**Small pneumatic parallel gripper**

**Who and why**
- Small shops, labs and schools buy from our catalogue to automate loading and assembly of small parts. They need a compact air gripper with two jaws that move in parallel, grip parts from outside and centre them. They make their own fingers.

**Targets**
- Total jaw stroke: 6.35 mm (1/4 in), in 0.1 s.
- Total grip: 178 N (40 lbf) at 6.9 bar, or 89 N per jaw at the finger screws.
- Payload: 0.9 kg at rest, at the tips of 40 mm fingers, with friction 0.1 and a safety factor of 2.
- Size: within 36 x 42 x 42 mm high. Mass: under 150 g.
- Volume: 1,000 a year.

**Must fit**
- Host plate: four #6-32 screws on 12.7 x 31.75 mm; two 3/32 in dowels 33 mm apart, along the jaw travel.
- Air: two #10-32 fittings from the host's four-way valve; dry air, filtered to 40 microns, 2.8 to 6.9 bar.
- Fingers: seats 15.9 mm wide and 8.8 mm high, 12.7 mm apart over the closed jaws; two #6-32 screws 8 mm apart, 3.9 mm below the tip.
- Our switch bracket: two optional 3 mm proximity switches 9.5 mm apart, for open and closed; two #2-56 screws 24.1 mm apart on the same line.

**Environment**
- Indoors, dry, -20 to 70 °C.
- Room for a 28 x 14 mm label.

**Our shop**
- We machine, grind and assemble. Regular suppliers cover castings, forgings, extrusions, mouldings, sintered parts, sheet work, heat treatment, coatings and catalogue hardware.

---

**What the grip and the fingers demand**

The payload sets the force at the fingertip: 0.9 kg x 9.81 x 2 / (2 jaws x 0.1) = 88 N per jaw. That matches the 89 N rating, but it acts at the end of a 40 mm finger. With the tip 40 mm above the cover it lies 48 mm above the point where the jaw is driven, and a well-greased drive will give more than the minimum, by my estimate 116 N. Each jaw must then resist 116 N x 48 mm = 5.6 N m of tipping. Guide length matters as much as piston area.

**One piston, two slopes**

Two small cylinders along the travel, one per jaw, would need 89 N / 0.69 MPa = 129 mm² each before losses, a 12.8 mm bore. They fit, but they need two pistons, two sets of seals and a rack and pinion to keep the jaws centred. One upright piston driving both jaws through a double wedge does the same with one bore, and its slope multiplies the force by 1.28 before friction.

Round pins in sloping slots would be easier to make than flat ribs. The normal force at each slot is 164 N / cos 52° = 266 N. A 3.57 mm pin with 1.6 mm of engagement would see a line-contact pressure of about 1,800 MPa (0.418 √(FE/LR)). A flat rib spreads the force over about 1.6 x 3.7 mm, or 45 MPa. I take the ribs.

**Bore and wedge angle**

Grease should give a friction of 0.1; I size for 0.18, to allow for ageing. A 25.4 mm bore with a 6.33 mm rod leaves 475 mm² on the closing side, so 328 N at 6.9 bar, or 164 N per jaw. At 52° to the jaw travel, the rib delivers 164 x tan(52° - 10.2°) = 147 N. Friction under the foot takes 0.18 x 164 = 30 N, which leaves 117 N for seals and tipping friction to draw on.

- A 7/8 in bore leaves 88 N at the same point, already under the rating.
- A 45° wedge in the 1 in bore leaves about 84 N.
- A 60° wedge needs 5.7 mm of piston stroke. In the same 8 mm pocket that thins the wedge bar from 3.4 to 1.9 mm.

At 52°, 3.3 mm of travel per jaw takes 4.22 mm of piston stroke.

**Feet side by side**

The pocket is 32 mm long. Feet in line would get (32 - 6.6) / 2 = 12.7 mm each, and tipping would load their ends with about 440 N. I put them on either side of the wedge bar, so each is 28.1 mm long and the load drops to about 5.6 N m / 25 mm = 220 N. Each post then reaches over the bar and the opposite foot, so the fingers stay on the centreline. A wing widens each foot to 10.2 mm against rolling.

The bar has 0.04 mm of play between the pocket's end walls, and that centres the jaws. Cooling from 20 to -20 °C takes about 0.015 mm of it (12 x 10⁻⁶ x 32 x 40), so it still runs free. If one jaw meets a fixed part first, the end wall takes at most 350 x 1.28 = 450 N, about 29 MPa on the bar's end.

Jaws and wedge are 16MnCr5, milled soft, case-hardened and ground. The slots and the feet's ground sides are open-ended, so that a wheel can run through. Play under the cover is only 0.03 mm, less than the pocket depth will scatter, so each pair of jaws is ground to its own body.

**A cover that holds the jaws down**

The 220 N lifts a strip of cover 9.2 mm wide between two screws 24.1 mm apart. At 2.3 mm thick, steel bends by about 0.02 mm there, at about 125 MPa. Aluminium would bend by about 0.06 mm, more than the play itself. I choose 420 stainless: laser-cut, countersunk, hardened and ground. The feet keep at least 1.75 mm under it at both ends of travel.

**Body and air passages**

In steel the body alone would weigh about 135 g, against roughly 48 g in aluminium, and would break the mass limit. It is 7075-T6, milled from bar and bored on the lathe. Hard anodising gives the bore and slides a wearing surface, and fits are cut 0.0125 mm per face larger to allow for it. A casting needs tooling for only 1,000 a year, and its pores could leak.

The two ports sit in the thick corners of one side. From each a 1.2 mm drilling leads to one end of the bore. The lower ends in a 26.1 mm relief and the upper in the roof, so the piston seal rubs over neither. Swept volume is 507 x 4.22 = 2,140 mm³; in 0.1 s that is 19 m/s through the drilling, which is modest. The gripper itself has no cables; the optional switches bring their own. Hoses connect through fittings in the ports.

**Closing and sealing the bore**

The piston is turned 6061-T6, hard anodised. Its bosses stop the stroke on the plug and the roof, before the posts touch each other or the window. The turned 6061-T6 plug carries 0.69 MPa over 27 mm, or 395 N, on a bought spiral ring.

Bought nitrile O-rings seal piston, plug and rod seat; a U-cup seals the rod. The U-cup drops into an open gland under a pressed brass retainer, so it need not be folded into a groove. A bought #5-40 screw joins piston and rod and carries the closing pull: 328 N / 5.1 mm² = 64 MPa. Its tightening to 0.8 N m governs: about 0.8 / (0.2 x 0.00318) = 1,260 N, or 247 MPa, which also keeps the joint closed. Its thread in the rod is blind, so air cannot escape along it.

**Assembly and service**

1. Rod seal and retainer go in from above.
2. Both jaws slide onto the wedge's ribs, and the three drop into the pocket together.
3. The cover and its four #5-40 screws shut them in.
4. From below come the piston with its seals, its screw, the plug and the ring.
5. The aluminium nameplate is stuck on the side away from the ports.

Shut off the supply and vent both sides first, the closing side by the manual vent on the check valve in its hose. Air left below the piston would drive the plug out with up to 395 N as its ring comes free; air trapped above would drive the piston out with up to 328 N as its screw comes free. With the ring, plug and piston screw out, the piston and its seals come out from below without disturbing the jaws. The rod seal needs a full strip-down and the pressed retainer removed.

**Check against the brief**

- **Stroke 6.35 mm:** to be tested. Geometry gives 6.6 mm; plays should leave about 6.4 mm, a thin margin.
- **Stroke in 0.1 s:** to be tested with the check valve in the closing hose; the passages allow it.
- **Grip 89 N per jaw:** to be tested. I estimate 133 N greased, falling to the rating at a friction of 0.18. Run dry, at 0.24, it would miss with about 68 N.
- **0.9 kg on 40 mm fingers:** to be tested; the estimate is 116 N at the tip when greased, against 88 N. At a friction of 0.18 the tip would fall short, so before release a life test must set how often the slides need fresh grease to keep the tip above 88 N. Each regreasing costs a strip-down.
- **2.8 to 6.9 bar:** to be tested; expect about 52 N per jaw at 2.8 bar.
- **Size:** met, 32.55 x 38.1 x 37.3 mm with the nameplate, within 36 x 42 x 42 mm.
- **Mass:** met by estimate, 130 g against 150 g.
- **Host, air and finger interfaces:** met as drawn, with #6-32 screws on 12.7 x 31.75 mm, 3/32 in dowels 33 mm apart, two #10-32 ports, and finger seats 15.9 x 8.8 mm, 12.7 mm over the closed jaws, with #6-32 screws 8 mm apart and 3.9 mm below the tip, provided that the lower port's fitting is at most 10 mm across its corners; its centre is 5.1 mm above the host plate.
- **Switches:** hole positions met, 9.5 mm apart for the switches and 24.1 mm for the bracket screws, on one line. One foot comes within 0.3 mm of the wall when open, the other when closed; switching is to be tested.
- **-20 to 70 °C:** to be tested; the greases are rated from -34 to 82 °C, and the check valve has to be chosen for the full range.
- **Label:** met, 31.75 x 16.5 mm for a label of 28 x 14 mm.
- **1,000 a year:** not shown yet. It takes no dies or moulds, but the hours for machining, and for grinding each pair of jaws to its body, have still to be worked out; not costed.

The grip ends when the air does, and a 0.9 kg part can then fall on a hand or foot. So each gripper comes with a bought pilot-operated check valve, to be fitted in the closing hose close to the port. Pressure in the opening hose releases it, and a manual vent lets the trapped air out when the supply is off. It belongs to the hose, so it is neither in the model nor in the 130 g. Its holding time has to be tested before release.

Some weak spots remain. The window has no wiper, so dirt can reach the slides and raise their friction. That stays open until the life test has been run with dust too; if the grip then falls below its rating, the window needs a wiper. An unloaded 40 mm finger may rock about 0.4 mm across the stroke. Jaws cannot be swapped freely between bodies. The bracket screws get only 2 mm of full thread, because the cover screws stand behind them.

design.py (build123d, millimetres) builds the pieces and their assembly, and ends with product, the parts list, where each made piece names the folder of its shop programs. Its other words: bodies: what moves as one, the first standing still; joins: how the copies of a body hold; joints: a tree, each at 0 in the pose drawn; flexible: thin and springy; stops: copies that meet at the end of a range; loops: pins that close a linkage; order: each copy with the way it comes from, and how far; show: about six seconds of the product at work; stands: false if it is held, hung or bolted down; mounted: what a wall, door or bench holds; along: threaded on before the wire is fixed; yearly: how many are made in a year; spec: the ratings, loads, sizes and flows of such a product; drives: what moves each axis; tools: tool points with their payload.

FILE: design.py
"""Pneumatic two-jaw parallel gripper with a double wedge: 1 in bore, 1/4 in stroke, 40 lbf at 100 psi."""
from math import cos, pi, radians, sin, tan

from build123d import *


INCH = 25.4

# Unified threads: major diameter, pitch, tap drill
UNC_2 = (2.18, INCH / 56, 1.75)
UNC_5 = (3.18, INCH / 40, 2.55)
UNC_6 = (3.5, INCH / 32, 2.7)
UNF_10 = (4.83, INCH / 32, 4.05)
TAP_LEAD = 1.5  # pitches of unfinished thread on a bottoming tap
TAP_ROOM = 1.5  # pitches of drilled hole under the tap

# Hard anodising builds each face of body and piston up by this much. Their fits are listed as coated and drawn as cut.
GROWTH = 0.0125

# Motion: the jaws open as the piston rises
BAR = 6.9
JAW_TRAVEL = 3.3  # from 0.50 to 0.76 in over both jaws; the plays take about 0.1 of it, which leaves the 1/4 in stroke
WEDGE_ANGLE = 52  # from the jaws' line of travel; gives the rated grip up to a friction of 0.18
SLOPE = tan(radians(WEDGE_ANGLE))
STROKE = JAW_TRAVEL * SLOPE
JAW_OPEN = JAW_TRAVEL / 2
LIFT = JAW_OPEN * SLOPE

# Body
BODY_W = 1.25 * INCH
BODY_L = 1.5 * INCH
BODY_H = 26.2
CORNER = 1.5
EDGE = 0.2
LEAD_IN = 0.3  # chamfer wherever one piece enters another
SEAL_ANGLE = 30  # of the lead-ins that a seal passes

# Pocket: its end walls guide the wedge and its side walls the feet; a bay across it takes their wings
POCKET_W = 17.5
POCKET_L = 32
POCKET_DEPTH = 8
POCKET_R = 2.75
BAY_W = 28
BAY_L = 12
BAY_R = 2.1  # on the corners that stand into the pocket, and at the wing's root
FLOOR_Z = BODY_H - POCKET_DEPTH

# Cylinder, from the base up
BORE = 1 * INCH
SEAT_D = 27
SEAT_ROOM = 0.2  # over the plug, so that the ring always finds its groove open
GROOVE_D = 28  # for a VH-106 spiral ring
GROOVE_W = 0.8
GROOVE_Z = 3 * (GROOVE_D - SEAT_D) / 2  # the ring's edge margin
PORT_RELIEF_D = 26.1  # the opening passage ends here, where the piston seal passes without touching
PORT_RELIEF_Z = 5.8

# Rod gland, open to the pocket
GLAND_D = 3 / 8 * INCH  # for a 1/4 x 3/8 x 1/16 in U-cup
GLAND_W = 1.7
GLAND_MOUTH = 8  # toward the bore
RETAINER_SEAT_D = 12
RETAINER_SEAT_DEPTH = 1.5
RETAINER_D = RETAINER_SEAT_D + 0.05  # a press fit
RETAINER_T = 1.4
ROD_HOLE = 6.5  # clear of the rod, which carries no side load here
RETAINER_Z = FLOOR_Z - RETAINER_SEAT_DEPTH
GLAND_Z = RETAINER_Z - GLAND_W

# Air ports on the right side, #10-32 UNF, and the passages from their floors, as (y, z)
PORT_THREAD = 4.2  # full thread
OPEN_PORT = (-13, 5.1)
OPEN_PASSAGE = (-11.7, 5.1)
CLOSE_PORT = (12, 13.6)
CLOSE_PASSAGE = (11, 14.55)  # in the bore's roof, above the piston's rim
PASSAGE_D = 1.2
PASSAGE_END_X = 3.5

# Base: #6-32 UNC screws and 3/32 in dowels
MOUNT_X = 0.5 * INCH
MOUNT_Y = 1.25 * INCH
MOUNT_THREAD = 6  # full thread
MOUNT_MOUTH = 4
DOWEL_D = 2.44  # no. 41 reamer: a slip fit after anodising
DOWEL_Y = 33
DOWEL_DEPTH = 4
DOWEL_DRILL = 2.25
DOWEL_DRILL_DEPTH = 4.7

# Front wall: holes for two 3 mm proximity switches, and #2-56 UNC for their bracket
SENSOR_D = 3.3
SENSOR_X = 9.5
SENSOR_Z = BODY_H - 3.2
BRACKET_THREAD = 2  # full thread; the cover screws stand behind it
BRACKET_MOUTH = 2.35

# Cover and its screws, #5-40 UNC with 82 degree flat heads
COVER_T = 2.3
WINDOW_W = 16.4
WINDOW_L = 19.7
WINDOW_LEAD = 0.8  # underneath; clears the posts' root radius and the unground land round it
SCREW_X = 24.1
SCREW_Y = 27
SCREW_HOLE = 3.4
SINK_D = 6.75
SINK_ANGLE = 82
HEAD_D = 6.3
KEY_AF = 5 / 64 * INCH
KEY_DEPTH = 1.6
KEY_TURN = -8
COVER_SCREW_L = 5 / 16 * INCH
SCREW_THREAD = 6.6  # full thread

# Wedge: a bar from one end wall of the pocket to the other, between the two feet
CLEAR = 0.2  # above and below its travel
END_PLAY = 0.04  # between the end walls
RIB_PLAY = 0.03  # of a rib in its slot
WEDGE_W = 7  # over the pads at its ends
WEDGE_L = POCKET_L - END_PLAY
WEDGE_H = POCKET_DEPTH - STROKE - 2 * CLEAR
WEDGE_Z = FLOOR_Z + CLEAR
WEDGE_CORNER = 1
WAIST_W = 6.6  # between the pads: holds grease, and leaves the wheel room at the ribs
WAIST_L = 18
RIB_OUT = 2.2  # beyond the pads
RIB_L = 6.5  # its tips are cut blunt
SLOT_W = 3.6
RIB_T = SLOT_W - RIB_PLAY

# Jaw, closed, from the middle of the pocket's floor
CLOSED_W = 0.5 * INCH
POST_W = 15.9
POST_T = 6.25
POST_RISE = 8.8
POST_R = 0.4
FINGER_X = 8  # two #6-32 UNC for the finger
FINGER_DROP = 3.9
PLAY = 0.02  # at each side of a foot
TOP_PLAY = 0.03  # between floor and cover; a pair of feet is ground to its pocket's measured depth
ROOM = 0.3  # between a foot and the walls that don't guide it
FOOT_IN = WEDGE_W / 2 + PLAY
FOOT_OUT = POCKET_W / 2 - PLAY
FOOT_H = POCKET_DEPTH - TOP_PLAY
FOOT_TOE = POCKET_L / 2 - ROOM
FOOT_HEEL = JAW_TRAVEL - FOOT_TOE
FOOT_CORNER = 2.5
WING_OUT = BAY_W / 2 - ROOM
WING_TOE = BAY_L / 2 - ROOM
WING_HEEL = JAW_TRAVEL - WING_TOE
WING_CORNER = 1.5
RUN_OUT = 0.15  # the wing's roots lie this far under the foot's guiding side, so that the wheel leaves no step there
RUN_OUT_ANGLE = 15
ROOT_R = 0.5  # in the inside corners, for the quench
POST_OUT = -CLOSED_W / 2
POST_IN = POST_OUT + POST_T
POST_UNDER = POCKET_DEPTH + ROOT_R
POST_TOP = POCKET_DEPTH + COVER_T + POST_RISE
SLOT_LAND = 0.3  # blunts the slot's two sharp edges
MOUTH_W = 4.4  # the slot's lead-in, which also clears the rib's root
SLOT_X = WEDGE_W / 2 + RIB_OUT + ROOT_R
SLOT_Z = CLEAR + WEDGE_H / 2 - TOP_PLAY / 2

# Plug and its ring
RING_T = 0.64
RING_WALL = 2.2
RING_GAP = 1.5
RING_NOTCH = 1.6  # for the blade that lifts it out
PLUG_D = SEAT_D - 0.1
PLUG_Z = GROOVE_Z + RING_T
PLUG_H = 2.6
PLUG_EDGE = 0.15
PLUG_GROOVE_D = 25.45  # for a 25 x 1 O-ring
PLUG_GROOVE_W = 1.3
SEAT_Z = PLUG_Z + PLUG_H + SEAT_ROOM

# Piston, from its lower boss up
PISTON_D = BORE - 0.1 - 2 * GROWTH
STOP_D = 13
LOWER_STOP_H = 0.8
PISTON_LAND = 0.8
PISTON_GROOVE_D = 22.8  # for a 22.5 x 1.5 O-ring, squeezed 13%
PISTON_GROOVE_W = 1.9
PISTON_SKIRT = 1.5
UPPER_STOP_H = 0.4
PISTON_T = PISTON_LAND + PISTON_GROOVE_W + PISTON_SKIRT
PISTON_H = LOWER_STOP_H + PISTON_T + UPPER_STOP_H
PISTON_GROOVE_Z = LOWER_STOP_H + PISTON_LAND + PISTON_GROOVE_W / 2
PISTON_HOLE = 3.3
HEAD_DEPTH = 0.15  # of the screw's face in the piston
PISTON_SINK_D = SINK_D + 2 * HEAD_DEPTH * tan(radians(SINK_ANGLE / 2))
PISTON_SCREW_L = 1 / 4 * INCH
PISTON_Z = PLUG_Z + PLUG_H
ROOF_Z = PISTON_Z + PISTON_H + STROKE

# Rod: one piece with the wedge. It stands in a plain seat in the piston, with an O-ring round its spigot and a blind thread.
ROD_D = 6.33
ROD_SEAT_D = 1 / 4 * INCH + 2 * GROWTH
ROD_SEAT_DEPTH = 2.9
SPIGOT_D = 4.8  # for a 4.5 x 1 O-ring
SPIGOT_L = 1.3
SPIGOT_EDGE = 0.15
ROD_L = WEDGE_Z - PISTON_Z - PISTON_H + ROD_SEAT_DEPTH
ROD_THREAD = 5  # full thread
RELIEF_D = 6  # under the head, for the grinding wheel
RELIEF_W = 0.8

# Seals, as they are before fitting
PISTON_RING = (22.5, 1.5)
PLUG_RING = (25, 1)
SEAT_RING = (4.5, 1)
CUP_H = INCH / 16
CUP_FLARE = 0.15
CUP_LIP = 0.6
CUP_HEEL = 0.7

# Nameplate on the left side
PLATE_L = 1.25 * INCH
PLATE_H = 16.5
PLATE_T = 0.8
PLATE_R = 0.5

SCREW_PLACES = [(sx * SCREW_X / 2, sy * SCREW_Y / 2) for sy in (-1, 1) for sx in (-1, 1)]
MOUNT_PLACES = [(sx * MOUNT_X / 2, sy * MOUNT_Y / 2) for sy in (-1, 1) for sx in (-1, 1)]
DOWEL_PLACES = [(0, sy * DOWEL_Y / 2) for sy in (-1, 1)]
PORTS = [OPEN_PORT, CLOSE_PORT]
PASSAGES = [OPEN_PASSAGE, CLOSE_PASSAGE]


def lead(radial):
    """Length of a seal's lead-in of that radial size."""
    return radial / tan(radians(SEAL_ANGLE))


def sink(large, small):
    """Depth of a flat head's cone between two diameters."""
    return (large - small) / 2 / tan(radians(SINK_ANGLE / 2))


def blind_hole(d, depth, drill, drill_depth):
    """A tapped or reamed hole down from z = 0, with its flat-bottomed pilot hole."""
    with BuildPart(mode=Mode.PRIVATE) as hole:
        Cylinder(d / 2, depth, align=(Align.CENTER, Align.CENTER, Align.MAX))
        Cylinder(drill / 2, drill_depth, align=(Align.CENTER, Align.CENTER, Align.MAX))
    return hole.part


def tap_depth(thread, full):
    """How deep the tap's tip goes to leave that length of full thread."""
    return full + TAP_LEAD * thread[1]


def drill_depth(thread, full):
    return tap_depth(thread, full) + TAP_ROOM * thread[1]


def tapped_hole(thread, full):
    return blind_hole(thread[0], tap_depth(thread, full), thread[2], drill_depth(thread, full))


def outline(corners):
    """A sketch through corners (x, y), or (x, y, radius) where they are rounded."""
    with BuildSketch(mode=Mode.PRIVATE) as sketch:
        Polygon(*[corner[:2] for corner in corners], align=None)
        for x, y, radius in (corner for corner in corners if len(corner) == 3):
            fillet(sketch.vertices().sort_by_distance((x, y, 0))[0], radius)
    return sketch.sketch


def body_plan():
    """The outline that body and cover share."""
    x, y = BODY_W / 2, BODY_L / 2
    half = [(x - CORNER, -y), (x, CORNER - y), (x, y - CORNER), (x - CORNER, y)]
    return half + [(-px, -py) for px, py in half]


def pocket_plan():
    x, y, bay_x, bay_y = POCKET_W / 2 + GROWTH, POCKET_L / 2 + GROWTH, BAY_W / 2, BAY_L / 2
    half = [(x, -y, POCKET_R), (x, -bay_y, BAY_R), (bay_x, -bay_y, POCKET_R), (bay_x, bay_y, POCKET_R), (x, bay_y, BAY_R), (x, y, POCKET_R)]
    return half + [(-px, -py, radius) for px, py, radius in half]


def cylinder_profile():
    """Radius and height of the cylinder's wall, from the base to the roof; every edge that a seal passes has a lead-in."""
    seat, groove, relief, bore = SEAT_D / 2 + GROWTH, GROOVE_D / 2 + GROWTH, PORT_RELIEF_D / 2, BORE / 2 + GROWTH
    groove_top = GROOVE_Z + GROOVE_W
    return [
        (seat + LEAD_IN, 0), (seat, lead(LEAD_IN)),
        (seat, GROOVE_Z), (groove, GROOVE_Z), (groove, groove_top), (seat + LEAD_IN, groove_top), (seat, groove_top + lead(LEAD_IN)),
        (seat, SEAT_Z), (relief, SEAT_Z), (relief, PORT_RELIEF_Z), (bore, PORT_RELIEF_Z + lead(relief - bore)), (bore, ROOF_Z)]


def gland_profile():
    """Radius and height of the gland's wall, from the roof to the pocket."""
    gland, seat = GLAND_D / 2 + GROWTH, RETAINER_SEAT_D / 2 + GROWTH
    return [
        (GLAND_MOUTH / 2, ROOF_Z), (GLAND_MOUTH / 2, GLAND_Z),
        (gland, GLAND_Z), (gland, RETAINER_Z - lead(LEAD_IN)), (gland + LEAD_IN, RETAINER_Z),
        (seat, RETAINER_Z), (seat, FLOOR_Z - LEAD_IN), (seat + LEAD_IN, FLOOR_Z)]


def make_body():
    screw_hole = tapped_hole(UNC_5, SCREW_THREAD)
    mount_hole = tapped_hole(UNC_6, MOUNT_THREAD)
    dowel_hole = blind_hole(DOWEL_D, DOWEL_DEPTH, DOWEL_DRILL, DOWEL_DRILL_DEPTH)
    bracket_hole = tapped_hole(UNC_2, BRACKET_THREAD)
    port = tapped_hole(UNF_10, PORT_THREAD)
    pocket = outline(pocket_plan())
    front, right = Plane.XZ.offset(BODY_L / 2), Plane.YZ.offset(BODY_W / 2)
    with BuildPart() as body:
        with BuildSketch():
            Polygon(*body_plan(), align=None)
        extrude(amount=BODY_H)
        chamfer(body.edges().filter_by(Plane.XY), EDGE)
        # Pocket for the wedge and the jaws' feet
        with BuildSketch(Plane.XY.offset(BODY_H)):
            add(pocket)
        extrude(amount=-POCKET_DEPTH, mode=Mode.SUBTRACT)
        chamfer(body.faces().sort_by(Axis.Z)[-1].inner_wires()[0].edges(), LEAD_IN)
        # Ring groove, plug seat, port relief, bore, rod gland
        with BuildSketch(Plane.XZ):
            Polygon((0, 0), *cylinder_profile(), *gland_profile(), (0, FLOOR_Z), align=None)
        revolve(axis=Axis.Z, mode=Mode.SUBTRACT)
        # Cover screws
        with Locations(Plane.XY.offset(BODY_H)), Locations(*SCREW_PLACES):
            add(screw_hole, mode=Mode.SUBTRACT)
        # Mounting holes
        with Locations(Plane.XY.rotated((180, 0, 0))):
            with Locations(*MOUNT_PLACES):
                add(mount_hole, mode=Mode.SUBTRACT)
                CounterSinkHole(UNC_6[0] / 2, MOUNT_MOUTH / 2, MOUNT_THREAD, counter_sink_angle=90)
            with Locations(*DOWEL_PLACES):
                add(dowel_hole, mode=Mode.SUBTRACT)
                CounterSinkHole(DOWEL_D / 2, DOWEL_D / 2 + LEAD_IN, DOWEL_DEPTH, counter_sink_angle=90)
        # Each switch looks at the end of one foot
        with Locations(front), Locations((0, SENSOR_Z)):
            with GridLocations(SENSOR_X, 0, 2, 1):
                Hole(SENSOR_D / 2, (BODY_L - POCKET_L) / 2 + POCKET_R)
            with GridLocations(SCREW_X, 0, 2, 1):
                add(bracket_hole, mode=Mode.SUBTRACT)
                CounterSinkHole(UNC_2[0] / 2, BRACKET_MOUTH / 2, BRACKET_THREAD, counter_sink_angle=90)
        # Ports, and their passages to the two ends of the bore
        with Locations(right):
            with Locations(*PORTS):
                add(port, mode=Mode.SUBTRACT)
            with Locations(*PASSAGES):
                Hole(PASSAGE_D / 2, BODY_W / 2 - PASSAGE_END_X)
    return body.part


def make_cover():
    with BuildPart() as cover:
        with BuildSketch():
            Polygon(*body_plan(), align=None)
            Rectangle(WINDOW_W, WINDOW_L, mode=Mode.SUBTRACT)
        extrude(amount=COVER_T)
        chamfer(cover.faces().sort_by(Axis.Z)[0].inner_wires()[0].edges(), WINDOW_LEAD)
        with Locations((0, 0, COVER_T)), Locations(*SCREW_PLACES):
            CounterSinkHole(SCREW_HOLE / 2, SINK_D / 2, counter_sink_angle=SINK_ANGLE)
    return cover.part


def foot_plan(stock=0):
    """The foot with its wing, with that stock on its two guiding sides; its outer corners clear those of the pocket."""
    inner, outer, cut = FOOT_IN - stock, FOOT_OUT + stock, FOOT_CORNER + stock
    root = FOOT_OUT - RUN_OUT + BAY_R - BAY_R / tan(radians((90 - RUN_OUT_ANGLE) / 2))
    ramp = (outer - root) / tan(radians(RUN_OUT_ANGLE))

    def end(y, wing_y, way):
        return [(inner, y), (outer - cut, y), (outer, y + way * cut), (outer, wing_y - way * ramp), (root, wing_y, BAY_R),
                (WING_OUT - WING_CORNER, wing_y), (WING_OUT, wing_y + way * WING_CORNER)]

    return end(FOOT_HEEL, WING_HEEL, 1) + end(FOOT_TOE, WING_TOE, -1)[::-1]


def slot_flanks(beyond, stock=0):
    """The lower and the upper flank of a jaw's slot as (y, z), each with its land, running on beyond the foot."""
    half = (SLOT_W / 2 - stock) / sin(radians(WEDGE_ANGLE))
    below, above = -beyond, FOOT_H + beyond
    low, high = SLOT_LAND + stock / cos(radians(WEDGE_ANGLE)), FOOT_H - SLOT_LAND - stock / cos(radians(WEDGE_ANGLE))

    def y(z, side):
        return (z - SLOT_Z) / SLOPE + side * half

    return ([(y(low, 1), below), (y(low, 1), low), (y(above, 1), above)],
            [(y(high, -1), above), (y(high, -1), high), (y(below, -1), below)])


def make_jaw():
    """The post stands on one long foot and overhangs the wedge and the other jaw's foot; the wing keeps it from rolling."""
    # Cutters for the slot and the slot's mouth
    lower, upper = slot_flanks(CLEAR)
    with BuildPart() as slot:
        with BuildSketch(Plane.YZ):
            Polygon(*lower, *upper, align=None)
        extrude(amount=SLOT_X)
        fillet(slot.edges().group_by(Axis.X)[-1].filter_by(Axis.Y, reverse=True), ROOT_R)
    with BuildPart() as mouth:
        with BuildSketch(Plane.YZ), Locations((0, SLOT_Z)):
            Rectangle(POCKET_L, MOUTH_W, rotation=WEDGE_ANGLE)
        extrude(amount=FOOT_IN + LEAD_IN)
        fillet(mouth.edges().group_by(Axis.X)[-1], ROOT_R)
    foot = outline(foot_plan())
    with BuildPart() as jaw:
        # Foot
        with BuildSketch():
            add(foot)
        extrude(amount=FOOT_H)
        chamfer(jaw.edges().group_by(Axis.Z)[0], LEAD_IN)
        # Post
        with BuildSketch(Plane.XZ.offset(-POST_IN)):
            Polygon((FOOT_IN, FOOT_H), (POST_W / 2, FOOT_H), (POST_W / 2, POST_TOP), (-POST_W / 2, POST_TOP),
                    (-POST_W / 2, POST_UNDER), (FOOT_IN, POST_UNDER), align=None)
        extrude(amount=POST_T)
        fillet(jaw.edges().filter_by(Axis.X).group_by(Axis.Z)[-1].sort_by(Axis.Y)[0], POST_R)
        root = jaw.edges().filter_by(Plane.XY).filter_by_position(Axis.Z, FOOT_H, FOOT_H).filter_by_position(Axis.Y, POST_OUT, POST_IN)
        fillet(root.filter_by_position(Axis.X, FOOT_IN, POST_W / 2), ROOT_R)
        fillet(jaw.edges().filter_by(Axis.Y).filter_by_position(Axis.Z, POST_UNDER, POST_UNDER).sort_by(Axis.X)[-1], ROOT_R)
        # Sloping slot for the wedge's rib, open at both ends
        add([mouth.part, slot.part], mode=Mode.SUBTRACT)
        # Finger holes
        with Locations(Plane.XZ.offset(-POST_OUT)), Locations((0, POST_TOP - FINGER_DROP)), GridLocations(FINGER_X, 0, 2, 1):
            Hole(UNC_6[0] / 2)
    return jaw.part


def rib_flank(beyond=0, stock=0):
    """A rib's upper flank with its blunt tip as (y, z) from the rib's middle; half a turn gives the lower one."""
    half, top = (RIB_T / 2 + stock) / sin(radians(WEDGE_ANGLE)), WEDGE_H / 2 + beyond
    return [(-RIB_L / 2, -top), (-RIB_L / 2, (half - RIB_L / 2) * SLOPE), (top / SLOPE - half, top)]


def make_wedge():
    """A bar with a sloping rib on each side, one for each jaw, on the piston rod."""
    thread = tapped_hole(UNC_5, ROD_THREAD)
    rod, spigot, relief, shoulder = ROD_D / 2, SPIGOT_D / 2, RELIEF_D / 2, SPIGOT_L - ROD_L
    # One rib, and the cutter for the waist beside it
    rib_outline = [(way * y, way * z) for way in (1, -1) for y, z in reversed(rib_flank(2 * ROOT_R))]
    side = Plane.YZ.offset(WAIST_W / 2)
    with BuildPart() as waist:
        with BuildSketch(side), Locations((0, WEDGE_H / 2)):
            Rectangle(WAIST_L, WEDGE_H + 4 * ROOT_R)
            Polygon(*rib_outline, align=None, mode=Mode.SUBTRACT)
        extrude(amount=WEDGE_W)
        fillet(waist.edges().group_by(Axis.X)[0].filter_by(Axis.Y, reverse=True), ROOT_R)
    with BuildPart() as wedge:
        with BuildSketch() as plan:
            Rectangle(WEDGE_W, WEDGE_L)
            chamfer(plan.vertices(), WEDGE_CORNER)
        extrude(amount=WEDGE_H)
        chamfer(wedge.edges().group_by(Axis.Z)[0].filter_by(Axis.X), LEAD_IN)
        with BuildSketch():
            Rectangle(WEDGE_W + 2 * RIB_OUT, RIB_L)
        extrude(amount=WEDGE_H)
        with PolarLocations(0, 2):
            add(waist.part, mode=Mode.SUBTRACT)
        for tip in (0, -1):
            edges = wedge.faces().sort_by(Axis.X)[tip].edges()
            chamfer(edges.filter_by(Axis.Y, reverse=True).filter_by(Axis.Z, reverse=True), LEAD_IN)
        # Rod, with a lead-in for each of its two seals
        with BuildSketch(Plane.XZ):
            Polygon((0, 0), (0, -ROD_L), (spigot - SPIGOT_EDGE, -ROD_L), (spigot, lead(SPIGOT_EDGE) - ROD_L), (spigot, shoulder),
                    (rod - EDGE, shoulder), (rod, shoulder + lead(EDGE)), (rod, -RELIEF_W), (relief, -RELIEF_W), (relief, 0), align=None)
        revolve(axis=Axis.Z)
        with Locations(Plane.XY.rotated((180, 0, 0)).offset(ROD_L)):
            add(thread, mode=Mode.SUBTRACT)
    return wedge.part


def make_seal_retainer():
    """Pressed in over the rod seal, and shut in by the feet above it; alike on both faces."""
    with BuildPart() as retainer:
        with BuildSketch():
            Circle(RETAINER_D / 2)
            Circle(ROD_HOLE / 2, mode=Mode.SUBTRACT)
        extrude(amount=RETAINER_T)
        chamfer(retainer.edges().filter_by(GeomType.CIRCLE), EDGE)
    return retainer.part


def make_piston():
    """Its bosses end the stroke and keep both air passages open."""
    with BuildPart() as piston:
        with BuildSketch(Plane.XY.offset(LOWER_STOP_H)):
            Circle(PISTON_D / 2)
        extrude(amount=PISTON_T)
        chamfer(piston.edges().filter_by(GeomType.CIRCLE), EDGE)
        with BuildSketch():
            Circle(STOP_D / 2)
        extrude(amount=PISTON_H)
        with BuildSketch(Plane.XZ):
            with Locations((PISTON_GROOVE_D / 2, PISTON_GROOVE_Z)):
                Rectangle(PISTON_D, PISTON_GROOVE_W, align=(Align.MIN, Align.CENTER))
        revolve(axis=Axis.Z, mode=Mode.SUBTRACT)
        # Seats for the screw's head below and for the rod above
        with Locations(Plane.XY.rotated((180, 0, 0))):
            CounterSinkHole(PISTON_HOLE / 2, PISTON_SINK_D / 2, counter_sink_angle=SINK_ANGLE)
        with Locations((0, 0, PISTON_H)):
            CounterSinkHole(ROD_SEAT_D / 2, ROD_SEAT_D / 2 + EDGE, ROD_SEAT_DEPTH, counter_sink_angle=2 * SEAL_ANGLE)
    return piston.part


def make_plug():
    """Closes the bore; alike on both faces."""
    with BuildPart() as plug:
        with BuildSketch():
            Circle(PLUG_D / 2)
        extrude(amount=PLUG_H)
        chamfer(plug.edges().filter_by(GeomType.CIRCLE), PLUG_EDGE)
        with BuildSketch(Plane.XZ):
            with Locations((PLUG_GROOVE_D / 2, PLUG_H / 2)):
                Rectangle(PLUG_D, PLUG_GROOVE_W, align=(Align.MIN, Align.CENTER))
        revolve(axis=Axis.Z, mode=Mode.SUBTRACT)
    return plug.part


def make_nameplate():
    with BuildPart() as plate:
        with BuildSketch():
            RectangleRounded(PLATE_L, PLATE_H, PLATE_R)
        extrude(amount=PLATE_T)
    return plate.part


def make_screw(length):
    """#5-40 UNC flat head socket screw, its face at z = 0."""
    r = UNC_5[0] / 2
    with BuildPart() as screw:
        with BuildSketch(Plane.XZ):
            Polygon((0, 0), (0, -length), (r - EDGE, -length), (r, EDGE - length), (r, -sink(SINK_D, 2 * r)),
                    (HEAD_D / 2, -sink(SINK_D, HEAD_D)), (HEAD_D / 2, 0), align=None)
        revolve(axis=Axis.Z)
        with BuildSketch():
            RegularPolygon(KEY_AF / 2, 6, major_radius=False)
        extrude(amount=-KEY_DEPTH, mode=Mode.SUBTRACT)
    return screw.part


def make_o_ring(bore, cord):
    with BuildPart() as ring:
        Torus((bore + cord) / 2, cord / 2)
    return ring.part


def make_rod_seal():
    """U-cup, its heel at z = 0 and its lips down, toward the air."""
    inner, outer = ROD_D / 2, GLAND_D / 2
    with BuildPart() as seal:
        with BuildSketch(Plane.XZ):
            Polygon((inner, 0), (inner - CUP_FLARE, -CUP_H), (inner - CUP_FLARE + CUP_LIP, -CUP_H), ((inner + outer) / 2, -CUP_HEEL),
                    (outer + CUP_FLARE - CUP_LIP, -CUP_H), (outer + CUP_FLARE, -CUP_H), (outer, 0), align=None)
        revolve(axis=Axis.Z)
    return seal.part


def make_retaining_ring():
    """One turn of flat wire, with a removal notch at one end."""
    with BuildPart() as ring:
        with BuildSketch():
            Circle(GROOVE_D / 2)
            Circle(GROOVE_D / 2 - RING_WALL, mode=Mode.SUBTRACT)
            Rectangle(RING_GAP, GROOVE_D, align=(Align.CENTER, Align.MIN), mode=Mode.SUBTRACT)
            with Locations((RING_GAP / 2, GROOVE_D / 2)):
                Circle(RING_NOTCH, mode=Mode.SUBTRACT)
        extrude(amount=RING_T)
    return ring.part


PISTON_AT = PISTON_Z + LIFT
WEDGE_AT = WEDGE_Z + LIFT
JAW_AT = FLOOR_Z + TOP_PLAY / 2

if __name__ == "__main__":
    jaw, cover_screw = make_jaw(), make_screw(COVER_SCREW_L)
    assembly = Compound(children=[
        Location((0, 0, 0)) * make_body(),  # Body-1
        Location((0, 0, BODY_H)) * make_cover(),  # Cover-1
        *[Location((x, y, BODY_H + COVER_T), (0, 0, KEY_TURN)) * cover_screw for x, y in SCREW_PLACES],  # Cover screw
        Location((0, -JAW_OPEN, JAW_AT)) * jaw,  # Jaw-1
        Location((0, JAW_OPEN, JAW_AT), (0, 0, 180)) * jaw,  # Jaw-2
        Location((0, 0, WEDGE_AT)) * make_wedge(),  # Wedge-1
        Location((0, 0, RETAINER_Z)) * make_rod_seal(),  # Rod seal-1
        Location((0, 0, RETAINER_Z)) * make_seal_retainer(),  # Seal retainer-1
        Location((0, 0, PISTON_AT)) * make_piston(),  # Piston-1
        Location((0, 0, PISTON_AT + PISTON_GROOVE_Z)) * make_o_ring(*PISTON_RING),  # Piston seal-1
        Location((0, 0, WEDGE_AT - ROD_L + SPIGOT_L / 2)) * make_o_ring(*SEAT_RING),  # Seat seal-1
        Location((0, 0, PISTON_AT + HEAD_DEPTH), (180, 0, 0)) * make_screw(PISTON_SCREW_L),  # Piston screw-1
        Location((0, 0, PLUG_Z)) * make_plug(),  # Plug-1
        Location((0, 0, PLUG_Z + PLUG_H / 2)) * make_o_ring(*PLUG_RING),  # Plug seal-1
        Location((0, 0, GROOVE_Z)) * make_retaining_ring(),  # Retaining ring-1
        Location((-BODY_W / 2, 0, BODY_H / 2), (0, -90, 90)) * make_nameplate(),  # Nameplate-1
    ])

PUSH = round(BAR / 10 * pi / 4 * BORE ** 2)  # N, opening
PULL = round(BAR / 10 * pi / 4 * (BORE ** 2 - ROD_D ** 2))  # N, closing
GRIP = 89  # N at each jaw
STROKE_TIME = 0.1  # s, as set by the host's flow controls
RIB_AT = (WEDGE_W + RIB_OUT) / 2, WEDGE_AT + WEDGE_H / 2
FINGER_Z = JAW_AT + POST_TOP - FINGER_DROP
UP, DOWN = [0, 0, 1], [0, 0, -1]


def screw_thread(length):
    return [{"male": True, "d": UNC_5[0], "pitch": UNC_5[1], "from": [0, 0, -sink(SINK_D, UNC_5[0])], "to": [0, 0, -length]}]


product = {
    "name": "Pneumatic parallel jaw gripper",
    "yearly": 1000,
    "pieces": {
        "Body": {"folder": "body", "material": "aluminium 7075-T6", "finish": "#977a58 anodised"},
        "Cover": {"folder": "cover", "material": "stainless steel 420", "finish": "#c6c7cb steel"},
        "Jaw": {"folder": "jaw", "material": "case-hardening steel 16MnCr5", "finish": "#b9babd steel"},
        "Wedge": {"folder": "wedge", "material": "case-hardening steel 16MnCr5", "finish": "steel"},
        "Piston": {"folder": "piston", "material": "aluminium 6061-T6", "finish": "grey anodised"},
        "Seal retainer": {"folder": "seal_retainer", "material": "brass C360", "finish": "brass"},
        "Plug": {"folder": "plug", "material": "aluminium 6061-T6", "finish": "aluminium"},
        "Nameplate": {"folder": "nameplate", "material": "aluminium 5052-H32", "finish": "aluminium"},
        "Cover screw": {"bought": "countersunk socket screw #5-40 x 5/16", "material": "steel", "finish": "blackened steel",
                        "threads": screw_thread(COVER_SCREW_L)},
        "Piston screw": {"bought": "countersunk socket screw #5-40 x 1/4", "material": "steel", "finish": "blackened steel",
                         "threads": screw_thread(PISTON_SCREW_L)},
        "Piston seal": {"bought": "ORING 22.5x1.5", "material": "rubber NBR", "finish": "black rubber"},
        "Seat seal": {"bought": "ORING 4.5x1", "material": "rubber NBR", "finish": "black rubber"},
        "Plug seal": {"bought": "ORING 25x1", "material": "rubber NBR", "finish": "black rubber"},
        "Rod seal": {"bought": "U-cup rod seal 1/4 x 3/8 x 1/16 in, NBR", "material": "rubber NBR", "finish": "black rubber"},
        "Retaining ring": {"bought": "internal retaining ring VH-106 for a 1-1/16 in bore", "material": "spring steel",
                           "finish": "blackened steel", "flexible": True},
    },
    "bodies": {
        "housing": ["Body-1"],
        "piston": ["Piston-1", "Piston seal-1", "Seat seal-1", "Piston screw-1", "Wedge-1"],
        "front jaw": ["Jaw-1"],
        "rear jaw": ["Jaw-2"],
    },
    "joins": [
        ["Seal retainer-1", "Body-1", "press"],
        ["Nameplate-1", "Body-1", "glue"],  # on an adhesive film, which is drawn as part of the plate
        ["Retaining ring-1", "Body-1", "snap"],  # it has no barb: it is wound in, and springs out into its groove
    ],
    "joints": [
        {"name": "piston", "type": "slide", "on": "housing", "moves": "piston", "at": [0, 0, PISTON_AT + PISTON_H / 2],
         "axis": UP, "range": [-LIFT, STROKE - LIFT]},
        {"name": "front jaw", "type": "slide", "on": "housing", "moves": "front jaw", "at": [RIB_AT[0], 0, RIB_AT[1]],
         "axis": [0, -1, 0], "range": [-JAW_OPEN, JAW_TRAVEL - JAW_OPEN]},
        {"name": "rear jaw", "type": "slide", "on": "housing", "moves": "rear jaw", "at": [-RIB_AT[0], 0, RIB_AT[1]],
         "axis": [0, 1, 0], "range": [-JAW_OPEN, JAW_TRAVEL - JAW_OPEN]},
    ],
    "loops": [
        {"between": ["front jaw", "piston"], "type": "slot", "at": [RIB_AT[0], 0, RIB_AT[1]], "axis": [1, 0, 0], "along": [0, 1, SLOPE]},
        {"between": ["rear jaw", "piston"], "type": "slot", "at": [-RIB_AT[0], 0, RIB_AT[1]], "axis": [1, 0, 0], "along": [0, -1, SLOPE]},
    ],
    "stops": [
        {"joint": "piston", "at": -LIFT, "between": ["Piston-1", "Plug-1"]},
        {"joint": "piston", "at": STROKE - LIFT, "between": ["Piston-1", "Body-1"]},
    ],
    # Supply: air at 2.8 to 6.9 bar from the host's four-way valve; the lower port opens, the upper closes. There are no electric parts.
    "drives": [{"joint": "piston", "by": ["Body-1", "Piston-1"], "rated": PULL, "peak": PUSH, "speed": STROKE / STROKE_TIME}],
    "tools": [{"on": "Jaw-1", "at": [0, POST_OUT - JAW_OPEN, FINGER_Z], "payload_kg": 0.9}],
    # Greased for life, with greases rated from -34 to 82 C. Slides: synthetic NLGI 2 extreme-pressure grease with MoS2, friction 0.1.
    # Seals: NLGI 2 PTFE cylinder grease that suits NBR. Neither grease nor threadlocker is drawn
    "order": [
        {"put": ["Body-1"]},  # seal grease in the bore and the gland, slide grease on the pocket's floor and walls
        {"put": ["Rod seal-1"], "from": UP, "travel": 15},  # its cup filled with seal grease
        {"put": ["Seal retainer-1"], "from": UP, "travel": 15},
        {"group": "jaws", "steps": [
            {"put": ["Wedge-1"]},  # slide grease on ribs, pads and ends, and packed into the waist
            {"put": ["Jaw-1"], "from": [1, 0, 0], "travel": 20},
            {"put": ["Jaw-2"], "from": [-1, 0, 0], "travel": 20}]},
        {"put": ["@jaws"], "from": UP, "travel": 30},
        {"put": ["Cover-1"], "from": UP, "travel": 20},  # slide grease underneath
        {"put": [f"Cover screw-{n}" for n in (1, 2, 3, 4)], "from": UP, "travel": 20},  # 1 N m, with threadlocker
        {"group": "piston", "steps": [
            {"put": ["Piston-1"]},
            {"put": ["Piston seal-1", "Seat seal-1"], "from": UP, "travel": 10}]},  # seal grease on both, and in the groove
        {"put": ["@piston"], "from": DOWN, "travel": 25},
        {"put": ["Piston screw-1"], "from": DOWN, "travel": 30},  # 0.8 N m, with threadlocker
        {"group": "plug", "steps": [{"put": ["Plug-1"]}, {"put": ["Plug seal-1"], "from": UP, "travel": 10}]},  # seal grease on the ring
        {"put": ["@plug"], "from": DOWN, "travel": 15},
        {"put": ["Retaining ring-1"], "from": DOWN, "travel": 10},
        {"put": ["Nameplate-1"], "from": [-1, 0, 0], "travel": 10},
    ],
    "show": [
        {"move": {"piston": STROKE - LIFT}, "seconds": 0.8},
        {"move": {"piston": -LIFT}, "seconds": 1.2},
        {"move": {"piston": STROKE - LIFT}, "seconds": 1.2},
        {"move": {"piston": -LIFT}, "seconds": 0.8},
        {"move": {"piston": STROKE - LIFT}, "seconds": 0.8},
        {"move": {"piston": 0}, "seconds": 1.2},
    ],
    "stands": False,
    "mounted": ["Body-1"],
    "spec": {
        "size": [BODY_W + PLATE_T, BODY_L, FLOOR_Z + POST_TOP],
        "grams": 130,
        "work": [{"drive": "piston", "by": "fluid", "out": "front jaw", "travel": JAW_TRAVEL, "newtons": GRIP, "rated": PULL},
                 {"drive": "piston", "by": "fluid", "out": "rear jaw", "travel": JAW_TRAVEL, "newtons": GRIP, "rated": PULL}],
        "mates": [["Body-1", "10-32"], ["Jaw-1", "6-32"]],
        "loads": [{"in": "Body-1", "bar": BAR},
                  {"on": "Jaw-1", "newtons": GRIP, "way": [0, -1, 0], "at": [0, POST_IN - JAW_OPEN, FINGER_Z]},
                  {"on": "Jaw-2", "newtons": GRIP, "way": [0, 1, 0], "at": [0, JAW_OPEN - POST_IN, FINGER_Z]}],
        # Each way ends in a closed chamber, and the air leaves by the port that it came in by
        "flows": [{"of": "air", "bar": BAR, "in": [BODY_W / 2 - 1, *port], "out": [0, side * (STOP_D + BORE) / 4, room], "bore": 1}
                  for port, side, room in zip(PORTS, (-1, 1), (PISTON_Z + LOWER_STOP_H / 2, ROOF_Z - UPPER_STOP_H / 2))],
    },
}
